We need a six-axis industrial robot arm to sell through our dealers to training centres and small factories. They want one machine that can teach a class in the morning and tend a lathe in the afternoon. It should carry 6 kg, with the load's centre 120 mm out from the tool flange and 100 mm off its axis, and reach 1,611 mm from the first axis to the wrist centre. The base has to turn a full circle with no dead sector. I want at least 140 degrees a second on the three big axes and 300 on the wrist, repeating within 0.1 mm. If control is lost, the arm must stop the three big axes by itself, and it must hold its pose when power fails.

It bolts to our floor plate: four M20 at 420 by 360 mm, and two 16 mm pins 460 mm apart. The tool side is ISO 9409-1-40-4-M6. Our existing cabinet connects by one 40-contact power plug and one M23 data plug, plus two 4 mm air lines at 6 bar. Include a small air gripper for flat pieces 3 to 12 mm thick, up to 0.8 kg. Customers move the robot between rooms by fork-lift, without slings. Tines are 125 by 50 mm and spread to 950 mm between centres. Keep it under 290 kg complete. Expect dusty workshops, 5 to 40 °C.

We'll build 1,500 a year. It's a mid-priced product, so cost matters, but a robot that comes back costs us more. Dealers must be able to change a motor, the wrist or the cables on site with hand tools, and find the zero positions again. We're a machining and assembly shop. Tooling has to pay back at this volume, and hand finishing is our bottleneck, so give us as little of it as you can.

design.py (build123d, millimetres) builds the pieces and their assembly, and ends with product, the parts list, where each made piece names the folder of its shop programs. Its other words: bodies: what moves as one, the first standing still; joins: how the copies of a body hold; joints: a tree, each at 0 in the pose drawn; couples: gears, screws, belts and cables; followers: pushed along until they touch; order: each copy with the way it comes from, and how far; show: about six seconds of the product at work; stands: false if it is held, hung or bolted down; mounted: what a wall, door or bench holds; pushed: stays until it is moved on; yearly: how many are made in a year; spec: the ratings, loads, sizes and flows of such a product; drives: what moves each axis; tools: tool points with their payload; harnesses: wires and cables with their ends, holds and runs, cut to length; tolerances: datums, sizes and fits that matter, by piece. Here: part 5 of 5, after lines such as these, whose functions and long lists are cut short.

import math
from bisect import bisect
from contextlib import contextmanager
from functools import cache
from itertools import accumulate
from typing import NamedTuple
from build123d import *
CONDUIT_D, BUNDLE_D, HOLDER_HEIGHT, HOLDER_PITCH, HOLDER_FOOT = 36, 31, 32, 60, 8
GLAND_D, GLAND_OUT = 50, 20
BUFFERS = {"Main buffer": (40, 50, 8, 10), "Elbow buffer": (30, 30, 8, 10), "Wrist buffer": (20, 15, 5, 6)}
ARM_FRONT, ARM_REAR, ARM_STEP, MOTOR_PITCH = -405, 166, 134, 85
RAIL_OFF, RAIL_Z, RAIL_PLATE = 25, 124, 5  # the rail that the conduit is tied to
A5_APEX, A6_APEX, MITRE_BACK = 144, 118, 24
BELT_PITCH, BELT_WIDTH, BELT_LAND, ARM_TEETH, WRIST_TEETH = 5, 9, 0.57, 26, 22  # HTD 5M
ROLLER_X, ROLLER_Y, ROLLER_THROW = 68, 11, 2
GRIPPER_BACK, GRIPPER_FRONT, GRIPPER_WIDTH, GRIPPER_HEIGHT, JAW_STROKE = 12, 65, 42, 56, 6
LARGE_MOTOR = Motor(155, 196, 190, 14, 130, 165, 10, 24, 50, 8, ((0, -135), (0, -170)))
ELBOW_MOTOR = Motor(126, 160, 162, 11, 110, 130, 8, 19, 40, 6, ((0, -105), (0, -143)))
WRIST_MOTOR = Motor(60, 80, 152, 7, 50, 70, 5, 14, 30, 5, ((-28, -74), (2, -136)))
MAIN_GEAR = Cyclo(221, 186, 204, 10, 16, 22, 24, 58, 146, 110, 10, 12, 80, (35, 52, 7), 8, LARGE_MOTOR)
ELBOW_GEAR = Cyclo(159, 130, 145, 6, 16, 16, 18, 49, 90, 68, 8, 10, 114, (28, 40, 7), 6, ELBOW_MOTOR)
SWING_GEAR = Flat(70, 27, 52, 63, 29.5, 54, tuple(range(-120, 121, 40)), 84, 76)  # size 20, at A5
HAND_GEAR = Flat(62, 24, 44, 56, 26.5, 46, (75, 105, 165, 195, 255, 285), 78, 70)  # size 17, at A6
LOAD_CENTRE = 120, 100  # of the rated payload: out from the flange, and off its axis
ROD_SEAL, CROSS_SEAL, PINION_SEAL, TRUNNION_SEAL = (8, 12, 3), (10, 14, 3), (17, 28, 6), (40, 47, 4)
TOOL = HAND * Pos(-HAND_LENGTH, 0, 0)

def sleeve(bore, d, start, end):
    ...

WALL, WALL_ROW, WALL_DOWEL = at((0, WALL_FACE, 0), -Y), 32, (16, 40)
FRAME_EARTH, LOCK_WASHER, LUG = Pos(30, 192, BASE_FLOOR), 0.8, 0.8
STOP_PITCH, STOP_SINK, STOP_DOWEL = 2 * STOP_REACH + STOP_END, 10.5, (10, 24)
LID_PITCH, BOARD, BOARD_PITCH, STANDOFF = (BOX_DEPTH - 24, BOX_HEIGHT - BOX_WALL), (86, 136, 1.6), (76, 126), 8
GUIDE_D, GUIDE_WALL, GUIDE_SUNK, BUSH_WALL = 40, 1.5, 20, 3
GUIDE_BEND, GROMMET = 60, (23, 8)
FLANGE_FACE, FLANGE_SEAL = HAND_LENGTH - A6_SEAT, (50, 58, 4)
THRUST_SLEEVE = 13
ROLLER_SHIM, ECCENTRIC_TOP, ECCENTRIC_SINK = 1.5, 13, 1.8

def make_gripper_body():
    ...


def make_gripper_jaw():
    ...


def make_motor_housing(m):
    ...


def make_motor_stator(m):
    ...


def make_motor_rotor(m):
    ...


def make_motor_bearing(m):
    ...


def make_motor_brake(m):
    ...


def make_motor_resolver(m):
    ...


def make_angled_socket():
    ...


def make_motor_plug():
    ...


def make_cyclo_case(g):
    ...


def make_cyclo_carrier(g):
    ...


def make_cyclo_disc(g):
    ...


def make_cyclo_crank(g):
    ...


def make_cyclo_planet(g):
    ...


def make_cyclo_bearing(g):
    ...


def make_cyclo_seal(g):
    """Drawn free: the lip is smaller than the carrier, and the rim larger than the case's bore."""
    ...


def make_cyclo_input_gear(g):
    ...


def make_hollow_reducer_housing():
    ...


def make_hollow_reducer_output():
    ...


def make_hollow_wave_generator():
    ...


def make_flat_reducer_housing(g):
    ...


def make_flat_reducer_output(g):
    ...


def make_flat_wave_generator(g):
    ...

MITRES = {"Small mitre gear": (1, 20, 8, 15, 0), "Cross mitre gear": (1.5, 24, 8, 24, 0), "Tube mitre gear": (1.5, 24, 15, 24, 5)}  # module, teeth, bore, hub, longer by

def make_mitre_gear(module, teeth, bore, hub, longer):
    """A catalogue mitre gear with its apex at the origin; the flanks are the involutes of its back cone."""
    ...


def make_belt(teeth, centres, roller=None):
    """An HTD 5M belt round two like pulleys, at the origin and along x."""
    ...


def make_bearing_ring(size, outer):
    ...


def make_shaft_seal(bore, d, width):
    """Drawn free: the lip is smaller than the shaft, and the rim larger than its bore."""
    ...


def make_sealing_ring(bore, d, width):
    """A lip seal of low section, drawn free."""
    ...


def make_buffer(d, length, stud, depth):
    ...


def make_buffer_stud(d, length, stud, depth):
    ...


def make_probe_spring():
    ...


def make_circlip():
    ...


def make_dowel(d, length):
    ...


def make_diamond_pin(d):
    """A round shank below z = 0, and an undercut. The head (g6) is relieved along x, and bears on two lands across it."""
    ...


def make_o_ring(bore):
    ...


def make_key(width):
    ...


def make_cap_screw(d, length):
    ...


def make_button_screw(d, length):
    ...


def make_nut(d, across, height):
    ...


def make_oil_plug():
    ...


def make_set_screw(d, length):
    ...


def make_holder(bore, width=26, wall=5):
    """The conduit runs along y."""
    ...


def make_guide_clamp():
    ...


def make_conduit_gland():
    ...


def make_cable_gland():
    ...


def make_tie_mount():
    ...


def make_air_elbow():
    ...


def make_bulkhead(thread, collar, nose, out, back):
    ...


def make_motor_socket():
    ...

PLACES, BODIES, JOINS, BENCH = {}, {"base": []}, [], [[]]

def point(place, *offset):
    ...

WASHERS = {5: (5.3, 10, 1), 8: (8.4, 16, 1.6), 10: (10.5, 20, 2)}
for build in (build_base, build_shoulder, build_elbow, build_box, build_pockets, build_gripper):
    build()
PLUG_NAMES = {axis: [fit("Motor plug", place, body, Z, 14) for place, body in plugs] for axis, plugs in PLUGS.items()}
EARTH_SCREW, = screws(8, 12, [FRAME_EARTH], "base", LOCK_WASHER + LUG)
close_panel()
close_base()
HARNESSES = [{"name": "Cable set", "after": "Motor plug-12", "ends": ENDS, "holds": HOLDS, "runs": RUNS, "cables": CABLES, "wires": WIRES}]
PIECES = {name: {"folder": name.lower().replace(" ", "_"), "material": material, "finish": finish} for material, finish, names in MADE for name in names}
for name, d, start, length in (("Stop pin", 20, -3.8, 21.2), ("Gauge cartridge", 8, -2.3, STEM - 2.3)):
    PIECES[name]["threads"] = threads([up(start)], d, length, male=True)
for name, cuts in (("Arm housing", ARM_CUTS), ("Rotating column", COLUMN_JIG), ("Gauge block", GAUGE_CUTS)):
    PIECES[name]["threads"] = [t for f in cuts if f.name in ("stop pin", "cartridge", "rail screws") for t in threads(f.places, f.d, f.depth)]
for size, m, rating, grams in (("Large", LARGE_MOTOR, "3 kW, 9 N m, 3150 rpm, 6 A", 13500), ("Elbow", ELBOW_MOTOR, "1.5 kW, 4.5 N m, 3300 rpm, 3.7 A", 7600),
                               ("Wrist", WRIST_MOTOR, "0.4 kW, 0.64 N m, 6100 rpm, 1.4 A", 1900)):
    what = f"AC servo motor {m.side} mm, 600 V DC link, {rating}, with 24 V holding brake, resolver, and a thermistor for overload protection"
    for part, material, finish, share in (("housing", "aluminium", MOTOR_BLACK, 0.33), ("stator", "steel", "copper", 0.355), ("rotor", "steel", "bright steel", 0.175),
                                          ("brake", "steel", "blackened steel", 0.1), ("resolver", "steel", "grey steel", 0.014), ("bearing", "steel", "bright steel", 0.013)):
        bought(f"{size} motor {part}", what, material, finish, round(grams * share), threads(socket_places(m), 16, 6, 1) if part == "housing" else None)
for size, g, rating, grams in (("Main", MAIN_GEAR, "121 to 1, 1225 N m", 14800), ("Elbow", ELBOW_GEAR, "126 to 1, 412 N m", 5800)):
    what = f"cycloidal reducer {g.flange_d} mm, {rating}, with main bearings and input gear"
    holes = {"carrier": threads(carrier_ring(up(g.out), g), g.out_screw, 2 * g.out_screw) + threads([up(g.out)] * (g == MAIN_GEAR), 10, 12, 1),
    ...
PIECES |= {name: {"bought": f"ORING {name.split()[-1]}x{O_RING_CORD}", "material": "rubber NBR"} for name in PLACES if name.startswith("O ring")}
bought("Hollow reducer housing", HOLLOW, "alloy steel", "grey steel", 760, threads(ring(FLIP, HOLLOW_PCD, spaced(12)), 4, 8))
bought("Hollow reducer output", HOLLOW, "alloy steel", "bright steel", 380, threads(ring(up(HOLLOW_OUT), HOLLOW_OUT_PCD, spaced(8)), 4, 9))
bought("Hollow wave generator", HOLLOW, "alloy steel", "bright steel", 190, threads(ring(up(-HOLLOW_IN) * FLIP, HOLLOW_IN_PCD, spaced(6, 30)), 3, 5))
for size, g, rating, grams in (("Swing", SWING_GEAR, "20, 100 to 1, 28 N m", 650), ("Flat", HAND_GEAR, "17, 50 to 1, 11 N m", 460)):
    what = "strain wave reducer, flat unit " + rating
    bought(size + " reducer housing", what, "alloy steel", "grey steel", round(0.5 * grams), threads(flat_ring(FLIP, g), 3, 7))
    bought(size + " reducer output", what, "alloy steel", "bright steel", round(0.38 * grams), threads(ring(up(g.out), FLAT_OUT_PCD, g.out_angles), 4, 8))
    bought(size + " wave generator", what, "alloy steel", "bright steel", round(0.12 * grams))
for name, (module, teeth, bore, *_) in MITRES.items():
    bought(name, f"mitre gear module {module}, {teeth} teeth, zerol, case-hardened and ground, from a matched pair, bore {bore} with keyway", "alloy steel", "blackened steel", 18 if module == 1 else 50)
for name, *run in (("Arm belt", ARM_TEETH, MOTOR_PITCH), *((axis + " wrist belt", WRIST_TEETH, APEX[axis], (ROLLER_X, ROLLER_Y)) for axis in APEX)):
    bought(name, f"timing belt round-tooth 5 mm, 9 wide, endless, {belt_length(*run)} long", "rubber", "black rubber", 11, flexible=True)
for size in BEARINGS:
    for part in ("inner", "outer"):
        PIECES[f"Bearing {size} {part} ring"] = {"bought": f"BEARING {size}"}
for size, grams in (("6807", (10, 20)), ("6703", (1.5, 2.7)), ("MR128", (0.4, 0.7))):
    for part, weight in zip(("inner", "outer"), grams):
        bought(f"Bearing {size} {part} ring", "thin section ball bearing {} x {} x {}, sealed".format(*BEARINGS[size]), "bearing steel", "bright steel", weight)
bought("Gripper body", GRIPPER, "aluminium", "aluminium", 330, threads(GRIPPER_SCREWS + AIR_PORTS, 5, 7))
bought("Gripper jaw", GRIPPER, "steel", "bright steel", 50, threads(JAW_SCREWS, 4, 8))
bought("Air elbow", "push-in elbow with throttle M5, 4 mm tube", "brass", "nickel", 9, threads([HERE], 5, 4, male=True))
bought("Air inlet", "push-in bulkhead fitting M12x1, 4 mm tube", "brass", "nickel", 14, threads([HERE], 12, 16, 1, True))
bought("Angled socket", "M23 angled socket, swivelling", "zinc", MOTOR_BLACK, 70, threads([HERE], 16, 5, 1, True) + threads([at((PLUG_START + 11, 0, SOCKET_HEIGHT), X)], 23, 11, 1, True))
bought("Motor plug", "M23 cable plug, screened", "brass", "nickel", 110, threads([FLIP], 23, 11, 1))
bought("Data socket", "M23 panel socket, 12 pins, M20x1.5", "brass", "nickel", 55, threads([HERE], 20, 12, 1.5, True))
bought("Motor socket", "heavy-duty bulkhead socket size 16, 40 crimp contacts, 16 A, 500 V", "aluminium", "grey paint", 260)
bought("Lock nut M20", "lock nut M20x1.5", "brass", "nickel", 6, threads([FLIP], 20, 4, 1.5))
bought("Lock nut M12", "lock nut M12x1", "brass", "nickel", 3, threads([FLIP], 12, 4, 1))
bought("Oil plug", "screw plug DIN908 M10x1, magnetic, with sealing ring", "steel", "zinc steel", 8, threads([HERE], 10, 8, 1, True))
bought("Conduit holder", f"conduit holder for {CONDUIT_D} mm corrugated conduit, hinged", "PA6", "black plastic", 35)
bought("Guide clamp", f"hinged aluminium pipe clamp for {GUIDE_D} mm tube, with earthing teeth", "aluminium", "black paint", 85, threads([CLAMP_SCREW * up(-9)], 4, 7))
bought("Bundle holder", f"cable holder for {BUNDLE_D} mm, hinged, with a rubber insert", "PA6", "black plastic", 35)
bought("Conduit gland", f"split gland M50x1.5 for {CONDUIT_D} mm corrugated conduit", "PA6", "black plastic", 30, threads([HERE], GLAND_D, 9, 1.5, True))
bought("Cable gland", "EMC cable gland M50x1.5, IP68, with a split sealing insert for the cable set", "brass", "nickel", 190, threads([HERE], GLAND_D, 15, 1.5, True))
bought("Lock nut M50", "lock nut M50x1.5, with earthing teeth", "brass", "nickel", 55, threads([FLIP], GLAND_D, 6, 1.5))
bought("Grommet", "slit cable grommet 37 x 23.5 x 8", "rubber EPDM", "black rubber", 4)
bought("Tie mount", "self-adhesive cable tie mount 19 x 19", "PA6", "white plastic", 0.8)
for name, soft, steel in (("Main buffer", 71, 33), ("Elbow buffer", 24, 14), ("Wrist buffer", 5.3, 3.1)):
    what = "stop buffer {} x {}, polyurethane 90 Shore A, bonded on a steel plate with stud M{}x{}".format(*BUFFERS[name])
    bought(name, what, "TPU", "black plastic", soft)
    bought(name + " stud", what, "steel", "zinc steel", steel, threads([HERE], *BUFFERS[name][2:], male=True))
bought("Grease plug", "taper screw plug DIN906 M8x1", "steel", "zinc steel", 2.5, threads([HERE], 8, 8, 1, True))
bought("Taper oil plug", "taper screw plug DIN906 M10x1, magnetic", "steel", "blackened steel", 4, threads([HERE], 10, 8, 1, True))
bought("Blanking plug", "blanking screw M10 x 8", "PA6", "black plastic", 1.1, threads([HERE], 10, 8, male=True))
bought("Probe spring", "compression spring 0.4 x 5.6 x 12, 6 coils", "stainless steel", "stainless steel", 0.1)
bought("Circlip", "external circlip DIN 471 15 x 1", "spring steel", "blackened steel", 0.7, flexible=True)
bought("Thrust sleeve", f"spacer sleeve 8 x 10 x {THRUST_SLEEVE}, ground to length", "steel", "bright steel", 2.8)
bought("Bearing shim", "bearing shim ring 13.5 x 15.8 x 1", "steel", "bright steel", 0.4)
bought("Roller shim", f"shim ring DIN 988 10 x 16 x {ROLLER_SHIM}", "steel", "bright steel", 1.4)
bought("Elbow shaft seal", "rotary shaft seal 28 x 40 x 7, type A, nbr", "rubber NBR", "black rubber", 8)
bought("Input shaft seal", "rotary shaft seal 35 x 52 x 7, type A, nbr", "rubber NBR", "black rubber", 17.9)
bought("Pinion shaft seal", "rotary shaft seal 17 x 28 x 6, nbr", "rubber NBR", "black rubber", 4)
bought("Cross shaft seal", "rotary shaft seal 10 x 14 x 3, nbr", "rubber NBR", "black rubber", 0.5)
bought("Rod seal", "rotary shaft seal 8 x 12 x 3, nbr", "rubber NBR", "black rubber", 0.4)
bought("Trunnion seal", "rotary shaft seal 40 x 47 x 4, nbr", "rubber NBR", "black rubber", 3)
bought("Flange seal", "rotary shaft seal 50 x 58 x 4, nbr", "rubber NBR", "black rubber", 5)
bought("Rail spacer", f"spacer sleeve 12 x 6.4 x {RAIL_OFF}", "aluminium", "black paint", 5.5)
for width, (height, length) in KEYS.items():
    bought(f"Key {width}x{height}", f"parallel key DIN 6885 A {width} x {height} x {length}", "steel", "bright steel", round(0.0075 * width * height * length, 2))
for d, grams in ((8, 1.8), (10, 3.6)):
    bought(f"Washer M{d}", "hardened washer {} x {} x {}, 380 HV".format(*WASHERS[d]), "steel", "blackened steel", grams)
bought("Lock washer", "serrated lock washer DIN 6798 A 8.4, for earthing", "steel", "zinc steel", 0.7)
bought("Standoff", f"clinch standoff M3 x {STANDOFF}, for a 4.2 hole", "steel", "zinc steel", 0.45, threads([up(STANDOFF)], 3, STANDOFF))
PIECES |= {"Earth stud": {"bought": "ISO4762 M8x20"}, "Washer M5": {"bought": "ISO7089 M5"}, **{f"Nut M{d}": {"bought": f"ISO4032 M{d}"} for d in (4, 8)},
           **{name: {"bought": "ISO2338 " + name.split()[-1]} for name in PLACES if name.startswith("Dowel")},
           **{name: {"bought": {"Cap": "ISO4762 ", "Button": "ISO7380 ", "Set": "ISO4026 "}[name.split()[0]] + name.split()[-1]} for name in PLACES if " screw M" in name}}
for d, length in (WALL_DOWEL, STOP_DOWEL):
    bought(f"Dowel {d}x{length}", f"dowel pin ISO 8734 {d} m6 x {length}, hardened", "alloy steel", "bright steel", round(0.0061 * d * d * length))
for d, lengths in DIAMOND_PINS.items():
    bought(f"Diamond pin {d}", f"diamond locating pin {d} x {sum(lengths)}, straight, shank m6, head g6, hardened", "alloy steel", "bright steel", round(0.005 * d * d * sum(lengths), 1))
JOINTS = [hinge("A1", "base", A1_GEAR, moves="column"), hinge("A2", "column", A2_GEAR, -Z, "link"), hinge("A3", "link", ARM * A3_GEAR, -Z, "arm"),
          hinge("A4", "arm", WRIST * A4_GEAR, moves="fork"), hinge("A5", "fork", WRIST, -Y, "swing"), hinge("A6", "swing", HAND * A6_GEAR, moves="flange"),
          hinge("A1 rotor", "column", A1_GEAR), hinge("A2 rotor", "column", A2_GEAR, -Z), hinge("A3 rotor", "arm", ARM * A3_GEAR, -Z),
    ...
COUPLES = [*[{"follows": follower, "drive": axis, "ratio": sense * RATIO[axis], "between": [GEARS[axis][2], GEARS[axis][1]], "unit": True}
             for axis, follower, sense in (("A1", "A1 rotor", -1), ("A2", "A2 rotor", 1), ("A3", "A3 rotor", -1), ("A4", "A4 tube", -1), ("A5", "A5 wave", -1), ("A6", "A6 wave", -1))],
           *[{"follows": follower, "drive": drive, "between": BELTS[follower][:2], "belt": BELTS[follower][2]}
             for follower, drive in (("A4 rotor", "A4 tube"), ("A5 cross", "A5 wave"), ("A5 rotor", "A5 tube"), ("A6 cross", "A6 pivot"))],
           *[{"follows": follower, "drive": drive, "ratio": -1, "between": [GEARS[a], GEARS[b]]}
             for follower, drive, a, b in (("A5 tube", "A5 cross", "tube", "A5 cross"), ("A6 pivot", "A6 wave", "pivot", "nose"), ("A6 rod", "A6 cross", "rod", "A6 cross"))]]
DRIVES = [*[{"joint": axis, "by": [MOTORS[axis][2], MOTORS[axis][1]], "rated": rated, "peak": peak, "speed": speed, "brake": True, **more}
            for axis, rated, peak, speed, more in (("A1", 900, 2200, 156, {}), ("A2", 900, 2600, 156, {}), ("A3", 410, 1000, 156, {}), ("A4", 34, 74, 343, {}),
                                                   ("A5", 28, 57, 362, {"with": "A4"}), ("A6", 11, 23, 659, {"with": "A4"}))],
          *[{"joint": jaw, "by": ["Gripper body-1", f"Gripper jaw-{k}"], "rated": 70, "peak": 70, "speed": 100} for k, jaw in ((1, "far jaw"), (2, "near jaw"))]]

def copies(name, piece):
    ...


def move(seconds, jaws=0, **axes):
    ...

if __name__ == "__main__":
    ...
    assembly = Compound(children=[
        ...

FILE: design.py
        *copies("Large motor stator", make_motor_stator(LARGE_MOTOR)),  # Large motor stator
        *copies("Large motor rotor", make_motor_rotor(LARGE_MOTOR)),  # Large motor rotor
        *copies("Large motor brake", make_motor_brake(LARGE_MOTOR)),  # Large motor brake
        *copies("Large motor resolver", make_motor_resolver(LARGE_MOTOR)),  # Large motor resolver
        *copies("Large motor bearing", make_motor_bearing(LARGE_MOTOR)),  # Large motor bearing
        *copies("Elbow motor housing", make_motor_housing(ELBOW_MOTOR)),  # Elbow motor housing
        *copies("Elbow motor stator", make_motor_stator(ELBOW_MOTOR)),  # Elbow motor stator
        *copies("Elbow motor rotor", make_motor_rotor(ELBOW_MOTOR)),  # Elbow motor rotor
        *copies("Elbow motor brake", make_motor_brake(ELBOW_MOTOR)),  # Elbow motor brake
        *copies("Elbow motor resolver", make_motor_resolver(ELBOW_MOTOR)),  # Elbow motor resolver
        *copies("Elbow motor bearing", make_motor_bearing(ELBOW_MOTOR)),  # Elbow motor bearing
        *copies("Wrist motor housing", make_motor_housing(WRIST_MOTOR)),  # Wrist motor housing
        *copies("Wrist motor stator", make_motor_stator(WRIST_MOTOR)),  # Wrist motor stator
        *copies("Wrist motor rotor", make_motor_rotor(WRIST_MOTOR)),  # Wrist motor rotor
        *copies("Wrist motor brake", make_motor_brake(WRIST_MOTOR)),  # Wrist motor brake
        *copies("Wrist motor resolver", make_motor_resolver(WRIST_MOTOR)),  # Wrist motor resolver
        *copies("Wrist motor bearing", make_motor_bearing(WRIST_MOTOR)),  # Wrist motor bearing
        *copies("Main reducer case", make_cyclo_case(MAIN_GEAR)),  # Main reducer case
        *copies("Main reducer carrier", make_cyclo_carrier(MAIN_GEAR)),  # Main reducer carrier
        *copies("Main reducer input gear", make_cyclo_input_gear(MAIN_GEAR)),  # Main reducer input gear
        *copies("Main reducer bearing", make_cyclo_bearing(MAIN_GEAR)),  # Main reducer bearing
        *copies("Main reducer seal", make_cyclo_seal(MAIN_GEAR)),  # Main reducer seal
        *copies("Main reducer disc", make_cyclo_disc(MAIN_GEAR)),  # Main reducer disc
        *copies("Main reducer crank", make_cyclo_crank(MAIN_GEAR)),  # Main reducer crank
        *copies("Main reducer planet", make_cyclo_planet(MAIN_GEAR)),  # Main reducer planet
        *copies("Elbow reducer case", make_cyclo_case(ELBOW_GEAR)),  # Elbow reducer case
        *copies("Elbow reducer carrier", make_cyclo_carrier(ELBOW_GEAR)),  # Elbow reducer carrier
        *copies("Elbow reducer input gear", make_cyclo_input_gear(ELBOW_GEAR)),  # Elbow reducer input gear
        *copies("Elbow reducer bearing", make_cyclo_bearing(ELBOW_GEAR)),  # Elbow reducer bearing
        *copies("Elbow reducer seal", make_cyclo_seal(ELBOW_GEAR)),  # Elbow reducer seal
        *copies("Elbow reducer disc", make_cyclo_disc(ELBOW_GEAR)),  # Elbow reducer disc
        *copies("Elbow reducer crank", make_cyclo_crank(ELBOW_GEAR)),  # Elbow reducer crank
        *copies("Elbow reducer planet", make_cyclo_planet(ELBOW_GEAR)),  # Elbow reducer planet
        *copies("O ring 138", make_o_ring(138)),  # O ring 138
        *copies("O ring 182", make_o_ring(182)),  # O ring 182
        *copies("O ring 20", make_o_ring(20)),  # O ring 20
        *copies("O ring 32", make_o_ring(32)),  # O ring 32
        *copies("O ring 54", make_o_ring(54)),  # O ring 54
        *copies("O ring 36", make_o_ring(36)),  # O ring 36
        *copies("O ring 66", make_o_ring(66)),  # O ring 66
        *copies("O ring 126", make_o_ring(126)),  # O ring 126
        *copies("Hollow reducer housing", make_hollow_reducer_housing()),  # Hollow reducer housing
        *copies("Hollow reducer output", make_hollow_reducer_output()),  # Hollow reducer output
        *copies("Hollow wave generator", make_hollow_wave_generator()),  # Hollow wave generator
        *copies("Swing reducer housing", make_flat_reducer_housing(SWING_GEAR)),  # Swing reducer housing
        *copies("Swing reducer output", make_flat_reducer_output(SWING_GEAR)),  # Swing reducer output
        *copies("Swing wave generator", make_flat_wave_generator(SWING_GEAR)),  # Swing wave generator
        *copies("Flat reducer housing", make_flat_reducer_housing(HAND_GEAR)),  # Flat reducer housing
        *copies("Flat reducer output", make_flat_reducer_output(HAND_GEAR)),  # Flat reducer output
        *copies("Flat wave generator", make_flat_wave_generator(HAND_GEAR)),  # Flat wave generator
        *copies("Small mitre gear", make_mitre_gear(*MITRES["Small mitre gear"])),  # Small mitre gear
        *copies("Cross mitre gear", make_mitre_gear(*MITRES["Cross mitre gear"])),  # Cross mitre gear
        *copies("Tube mitre gear", make_mitre_gear(*MITRES["Tube mitre gear"])),  # Tube mitre gear
        *copies("Arm belt", make_belt(ARM_TEETH, MOTOR_PITCH)),  # Arm belt
        *copies("A5 wrist belt", make_belt(WRIST_TEETH, A5_APEX, (ROLLER_X, ROLLER_Y))),  # A5 wrist belt
        *copies("A6 wrist belt", make_belt(WRIST_TEETH, A6_APEX, (ROLLER_X, ROLLER_Y))),  # A6 wrist belt
        *copies("Bearing MR128 inner ring", make_bearing_ring("MR128", outer=False)),  # Bearing MR128 inner ring
        *copies("Bearing MR128 outer ring", make_bearing_ring("MR128", outer=True)),  # Bearing MR128 outer ring
        *copies("Bearing 688 inner ring", make_bearing_ring("688", outer=False)),  # Bearing 688 inner ring
        *copies("Bearing 688 outer ring", make_bearing_ring("688", outer=True)),  # Bearing 688 outer ring
        *copies("Bearing 608 inner ring", make_bearing_ring("608", outer=False)),  # Bearing 608 inner ring
        *copies("Bearing 608 outer ring", make_bearing_ring("608", outer=True)),  # Bearing 608 outer ring
        *copies("Bearing 6200 inner ring", make_bearing_ring("6200", outer=False)),  # Bearing 6200 inner ring
        *copies("Bearing 6200 outer ring", make_bearing_ring("6200", outer=True)),  # Bearing 6200 outer ring
        *copies("Bearing 6802 inner ring", make_bearing_ring("6802", outer=False)),  # Bearing 6802 inner ring
        *copies("Bearing 6802 outer ring", make_bearing_ring("6802", outer=True)),  # Bearing 6802 outer ring
        *copies("Bearing 6703 inner ring", make_bearing_ring("6703", outer=False)),  # Bearing 6703 inner ring
        *copies("Bearing 6703 outer ring", make_bearing_ring("6703", outer=True)),  # Bearing 6703 outer ring
        *copies("Bearing 6804 inner ring", make_bearing_ring("6804", outer=False)),  # Bearing 6804 inner ring
        *copies("Bearing 6804 outer ring", make_bearing_ring("6804", outer=True)),  # Bearing 6804 outer ring
        *copies("Bearing 6805 inner ring", make_bearing_ring("6805", outer=False)),  # Bearing 6805 inner ring
        *copies("Bearing 6805 outer ring", make_bearing_ring("6805", outer=True)),  # Bearing 6805 outer ring
        *copies("Bearing 6807 inner ring", make_bearing_ring("6807", outer=False)),  # Bearing 6807 inner ring
        *copies("Bearing 6807 outer ring", make_bearing_ring("6807", outer=True)),  # Bearing 6807 outer ring
        *copies("Gripper body", make_gripper_body()),  # Gripper body
        *copies("Gripper jaw", make_gripper_jaw()),  # Gripper jaw
        *copies("Air elbow", make_air_elbow()),  # Air elbow
        *copies("Air inlet", make_bulkhead(12, 16, 10, 14, 16)),  # Air inlet
        *copies("Angled socket", make_angled_socket()),  # Angled socket

        *copies("Motor plug", make_motor_plug()),  # Motor plug
        *copies("Data socket", make_bulkhead(20, 28, 23, 22, 12)),  # Data socket
        *copies("Motor socket", make_motor_socket()),  # Motor socket
        *copies("Lock nut M20", make_nut(20, 24, 4)),  # Lock nut M20
        *copies("Lock nut M12", make_nut(12, 15, 4)),  # Lock nut M12
        *copies("Oil plug", make_oil_plug()),  # Oil plug
        *copies("Conduit holder", make_holder(CONDUIT_D)),  # Conduit holder
        *copies("Guide clamp", make_guide_clamp()),  # Guide clamp
        *copies("Bundle holder", make_holder(BUNDLE_D)),  # Bundle holder
        *copies("Conduit gland", make_conduit_gland()),  # Conduit gland
        *copies("Cable gland", make_cable_gland()),  # Cable gland
        *copies("Lock nut M50", make_nut(GLAND_D, 60, 6)),  # Lock nut M50
        *copies("Grommet", sleeve(GROMMET[0], GUIDE_D - 2 * GUIDE_WALL + 0.6, 0, GROMMET[1])),  # Grommet
        *copies("Tie mount", make_tie_mount()),  # Tie mount
        *copies("Main buffer", make_buffer(*BUFFERS["Main buffer"])),  # Main buffer
        *copies("Main buffer stud", make_buffer_stud(*BUFFERS["Main buffer"])),  # Main buffer stud
        *copies("Elbow buffer", make_buffer(*BUFFERS["Elbow buffer"])),  # Elbow buffer
        *copies("Elbow buffer stud", make_buffer_stud(*BUFFERS["Elbow buffer"])),  # Elbow buffer stud
        *copies("Wrist buffer", make_buffer(*BUFFERS["Wrist buffer"])),  # Wrist buffer
        *copies("Wrist buffer stud", make_buffer_stud(*BUFFERS["Wrist buffer"])),  # Wrist buffer stud
        *copies("Grease plug", make_set_screw(8, 8)),  # Grease plug
        *copies("Taper oil plug", make_set_screw(10, 8)),  # Taper oil plug
        *copies("Blanking plug", make_oil_plug()),  # Blanking plug
        *copies("Probe spring", make_probe_spring()),  # Probe spring
        *copies("Circlip", make_circlip()),  # Circlip
        *copies("Thrust sleeve", sleeve(8.05, 10, 0, THRUST_SLEEVE)),  # Thrust sleeve
        *copies("Bearing shim", sleeve(13.5, 15.8, 0, 1)),  # Bearing shim
        *copies("Roller shim", sleeve(10.05, 16, 0, ROLLER_SHIM)),  # Roller shim
        *copies("Elbow shaft seal", make_shaft_seal(*ELBOW_GEAR.seal)),  # Elbow shaft seal
        *copies("Input shaft seal", make_shaft_seal(*MAIN_GEAR.seal)),  # Input shaft seal
        *copies("Pinion shaft seal", make_shaft_seal(*PINION_SEAL)),  # Pinion shaft seal
        *copies("Cross shaft seal", make_sealing_ring(*CROSS_SEAL)),  # Cross shaft seal
        *copies("Rod seal", make_sealing_ring(*ROD_SEAL)),  # Rod seal
        *copies("Trunnion seal", make_shaft_seal(*TRUNNION_SEAL)),  # Trunnion seal
        *copies("Flange seal", make_shaft_seal(*FLANGE_SEAL)),  # Flange seal
        *copies("Rail spacer", sleeve(6.4, 12, 0, RAIL_OFF)),  # Rail spacer
        *copies("Key 2x2", make_key(2)),  # Key 2x2
        *copies("Key 5x3", make_key(5)),  # Key 5x3
        *copies("Washer M8", sleeve(*WASHERS[8][:2], 0, WASHERS[8][2])),  # Washer M8
        *copies("Washer M10", sleeve(*WASHERS[10][:2], 0, WASHERS[10][2])),  # Washer M10
        *copies("Lock washer", sleeve(8.4, 15, 0, LOCK_WASHER)),  # Lock washer
        *copies("Standoff", sleeve(3, 4.26, 0, STANDOFF)),  # Standoff
        *copies("Earth stud", make_cap_screw(8, 20)),  # Earth stud
        *copies("Washer M5", sleeve(*WASHERS[5][:2], 0, WASHERS[5][2])),  # Washer M5
        *copies("Nut M4", make_nut(4, 7, 3.2)),  # Nut M4
        *copies("Nut M8", make_nut(8, 13, 6.8)),  # Nut M8
        *copies("Diamond pin 8", make_diamond_pin(MAIN_GEAR.dowel)),  # Diamond pin 8
        *copies("Diamond pin 6", make_diamond_pin(ELBOW_GEAR.dowel)),  # Diamond pin 6
        *copies("Diamond pin 10", make_diamond_pin(STOP_DOWEL[0])),  # Diamond pin 10
        *copies("Diamond pin 16", make_diamond_pin(WALL_DOWEL[0])),  # Diamond pin 16
        *copies("Dowel 4x12", make_dowel(4, 12)),  # Dowel 4x12
        *copies("Dowel 3x14", make_dowel(3, 14)),  # Dowel 3x14
        *copies("Dowel 3x24", make_dowel(3, 24)),  # Dowel 3x24
        *copies("Dowel 6x12", make_dowel(6, 12)),  # Dowel 6x12
        *copies("Dowel 10x24", make_dowel(*STOP_DOWEL)),  # Dowel 10x24
        *copies("Dowel 16x40", make_dowel(*WALL_DOWEL)),  # Dowel 16x40
        *copies("Cap screw M10x75", make_cap_screw(10, 75)),  # Cap screw M10x75
        *copies("Cap screw M6x16", make_cap_screw(6, 16)),  # Cap screw M6x16
        *copies("Cap screw M10x40", make_cap_screw(10, 40)),  # Cap screw M10x40
        *copies("Set screw M4x6", make_set_screw(4, 6)),  # Set screw M4x6
        *copies("Cap screw M10x30", make_cap_screw(10, 30)),  # Cap screw M10x30
        *copies("Cap screw M10x45", make_cap_screw(10, 45)),  # Cap screw M10x45
        *copies("Cap screw M6x20", make_cap_screw(6, 20)),  # Cap screw M6x20
        *copies("Cap screw M5x20", make_cap_screw(5, 20)),  # Cap screw M5x20
        *copies("Cap screw M10x35", make_cap_screw(10, 35)),  # Cap screw M10x35
        *copies("Set screw M4x4", make_set_screw(4, 4)),  # Set screw M4x4
        *copies("Cap screw M3x8", make_cap_screw(3, 8)),  # Cap screw M3x8
        *copies("Button screw M4x12", make_button_screw(4, 12)),  # Button screw M4x12
        *copies("Cap screw M3x40", make_cap_screw(3, 40)),  # Cap screw M3x40
        *copies("Cap screw M4x12", make_cap_screw(4, 12)),  # Cap screw M4x12
        *copies("Button screw M3x6", make_button_screw(3, 6)),  # Button screw M3x6
        *copies("Set screw M3x6", make_set_screw(3, 6)),  # Set screw M3x6
        *copies("Button screw M4x16", make_button_screw(4, 16)),  # Button screw M4x16
        *copies("Cap screw M4x16", make_cap_screw(4, 16)),  # Cap screw M4x16
        *copies("Cap screw M3x12", make_cap_screw(3, 12)),  # Cap screw M3x12
        *copies("Cap screw M4x20", make_cap_screw(4, 20)),  # Cap screw M4x20
        *copies("Cap screw M5x12", make_cap_screw(5, 12)),  # Cap screw M5x12
        *copies("Cap screw M5x16", make_cap_screw(5, 16)),  # Cap screw M5x16
        *copies("Button screw M4x8", make_button_screw(4, 8)),  # Button screw M4x8
        *copies("Cap screw M6x30", make_cap_screw(6, 30)),  # Cap screw M6x30
        *copies("Cap screw M8x25", make_cap_screw(8, 25)),  # Cap screw M8x25
        *copies("Cap screw M6x40", make_cap_screw(6, 40)),  # Cap screw M6x40
        *copies("Cap screw M8x30", make_cap_screw(8, 30)),  # Cap screw M8x30
        *copies("Button screw M5x10", make_button_screw(5, 10)),  # Button screw M5x10
        *copies("Cap screw M10x60", make_cap_screw(10, 60)),  # Cap screw M10x60
        *copies("Cap screw M16x40", make_cap_screw(16, 40)),  # Cap screw M16x40
        *copies("Cap screw M8x20", make_cap_screw(8, 20)),  # Cap screw M8x20
        *copies("Button screw M4x10", make_button_screw(4, 10)),  # Button screw M4x10
        *copies("Cap screw M10x25", make_cap_screw(10, 25)),  # Cap screw M10x25
        *copies("Cap screw M6x12", make_cap_screw(6, 12)),  # Cap screw M6x12
        *copies("Cap screw M5x25", make_cap_screw(5, 25)),  # Cap screw M5x25
        *copies("Cap screw M8x12", make_cap_screw(8, 12)),  # Cap screw M8x12
        *copies("Button screw M6x12", make_button_screw(6, 12)),  # Button screw M6x12
    ])

product = {
    "name": "Six-axis industrial robot, 6 kg, 1611 mm reach",
    "yearly": 1500,
    "pieces": PIECES,
    "bodies": BODIES,
    "joins": JOINS,
    "joints": JOINTS,
    "couples": COUPLES,
    "followers": [{"joint": "A1 stop", "between": ["Stop slider-1", "Stop pin-2"], "pushed": True}],
    "drives": DRIVES,
    "tools": [{"on": "Tool flange-1", "at": point(TOOL, -LOAD_CENTRE[0], 0, -LOAD_CENTRE[1]), "payload_kg": 6}],
    "harnesses": HARNESSES,
    # The dowel holes are reamed to size through each gauge block, with its screw tight.
    "tolerances": {"together": [["Gauge block", host] for host in ("Rotating column", "Arm housing", "Wrist housing")]},
    "order": BENCH[0],
    "show": [move(1.2, JAW_STROKE, A2=18, A3=-45, A5=27), move(0.4, A2=18, A3=-45, A5=27), move(1.4, A1=-50, A2=-22, A3=-70, A4=90, A5=120, A6=-90),
             move(1.4, A1=-110, A2=12, A3=-40, A5=28, A6=-180), move(0.4, JAW_STROKE, A1=-110, A2=12, A3=-40, A5=28, A6=-180), move(1.6)],
    "stands": False,
    "mounted": ["Base frame-1"],
    "spec": {"grams": 259500, "mates": [["Tool flange-1", "PCD 40"]]},
}
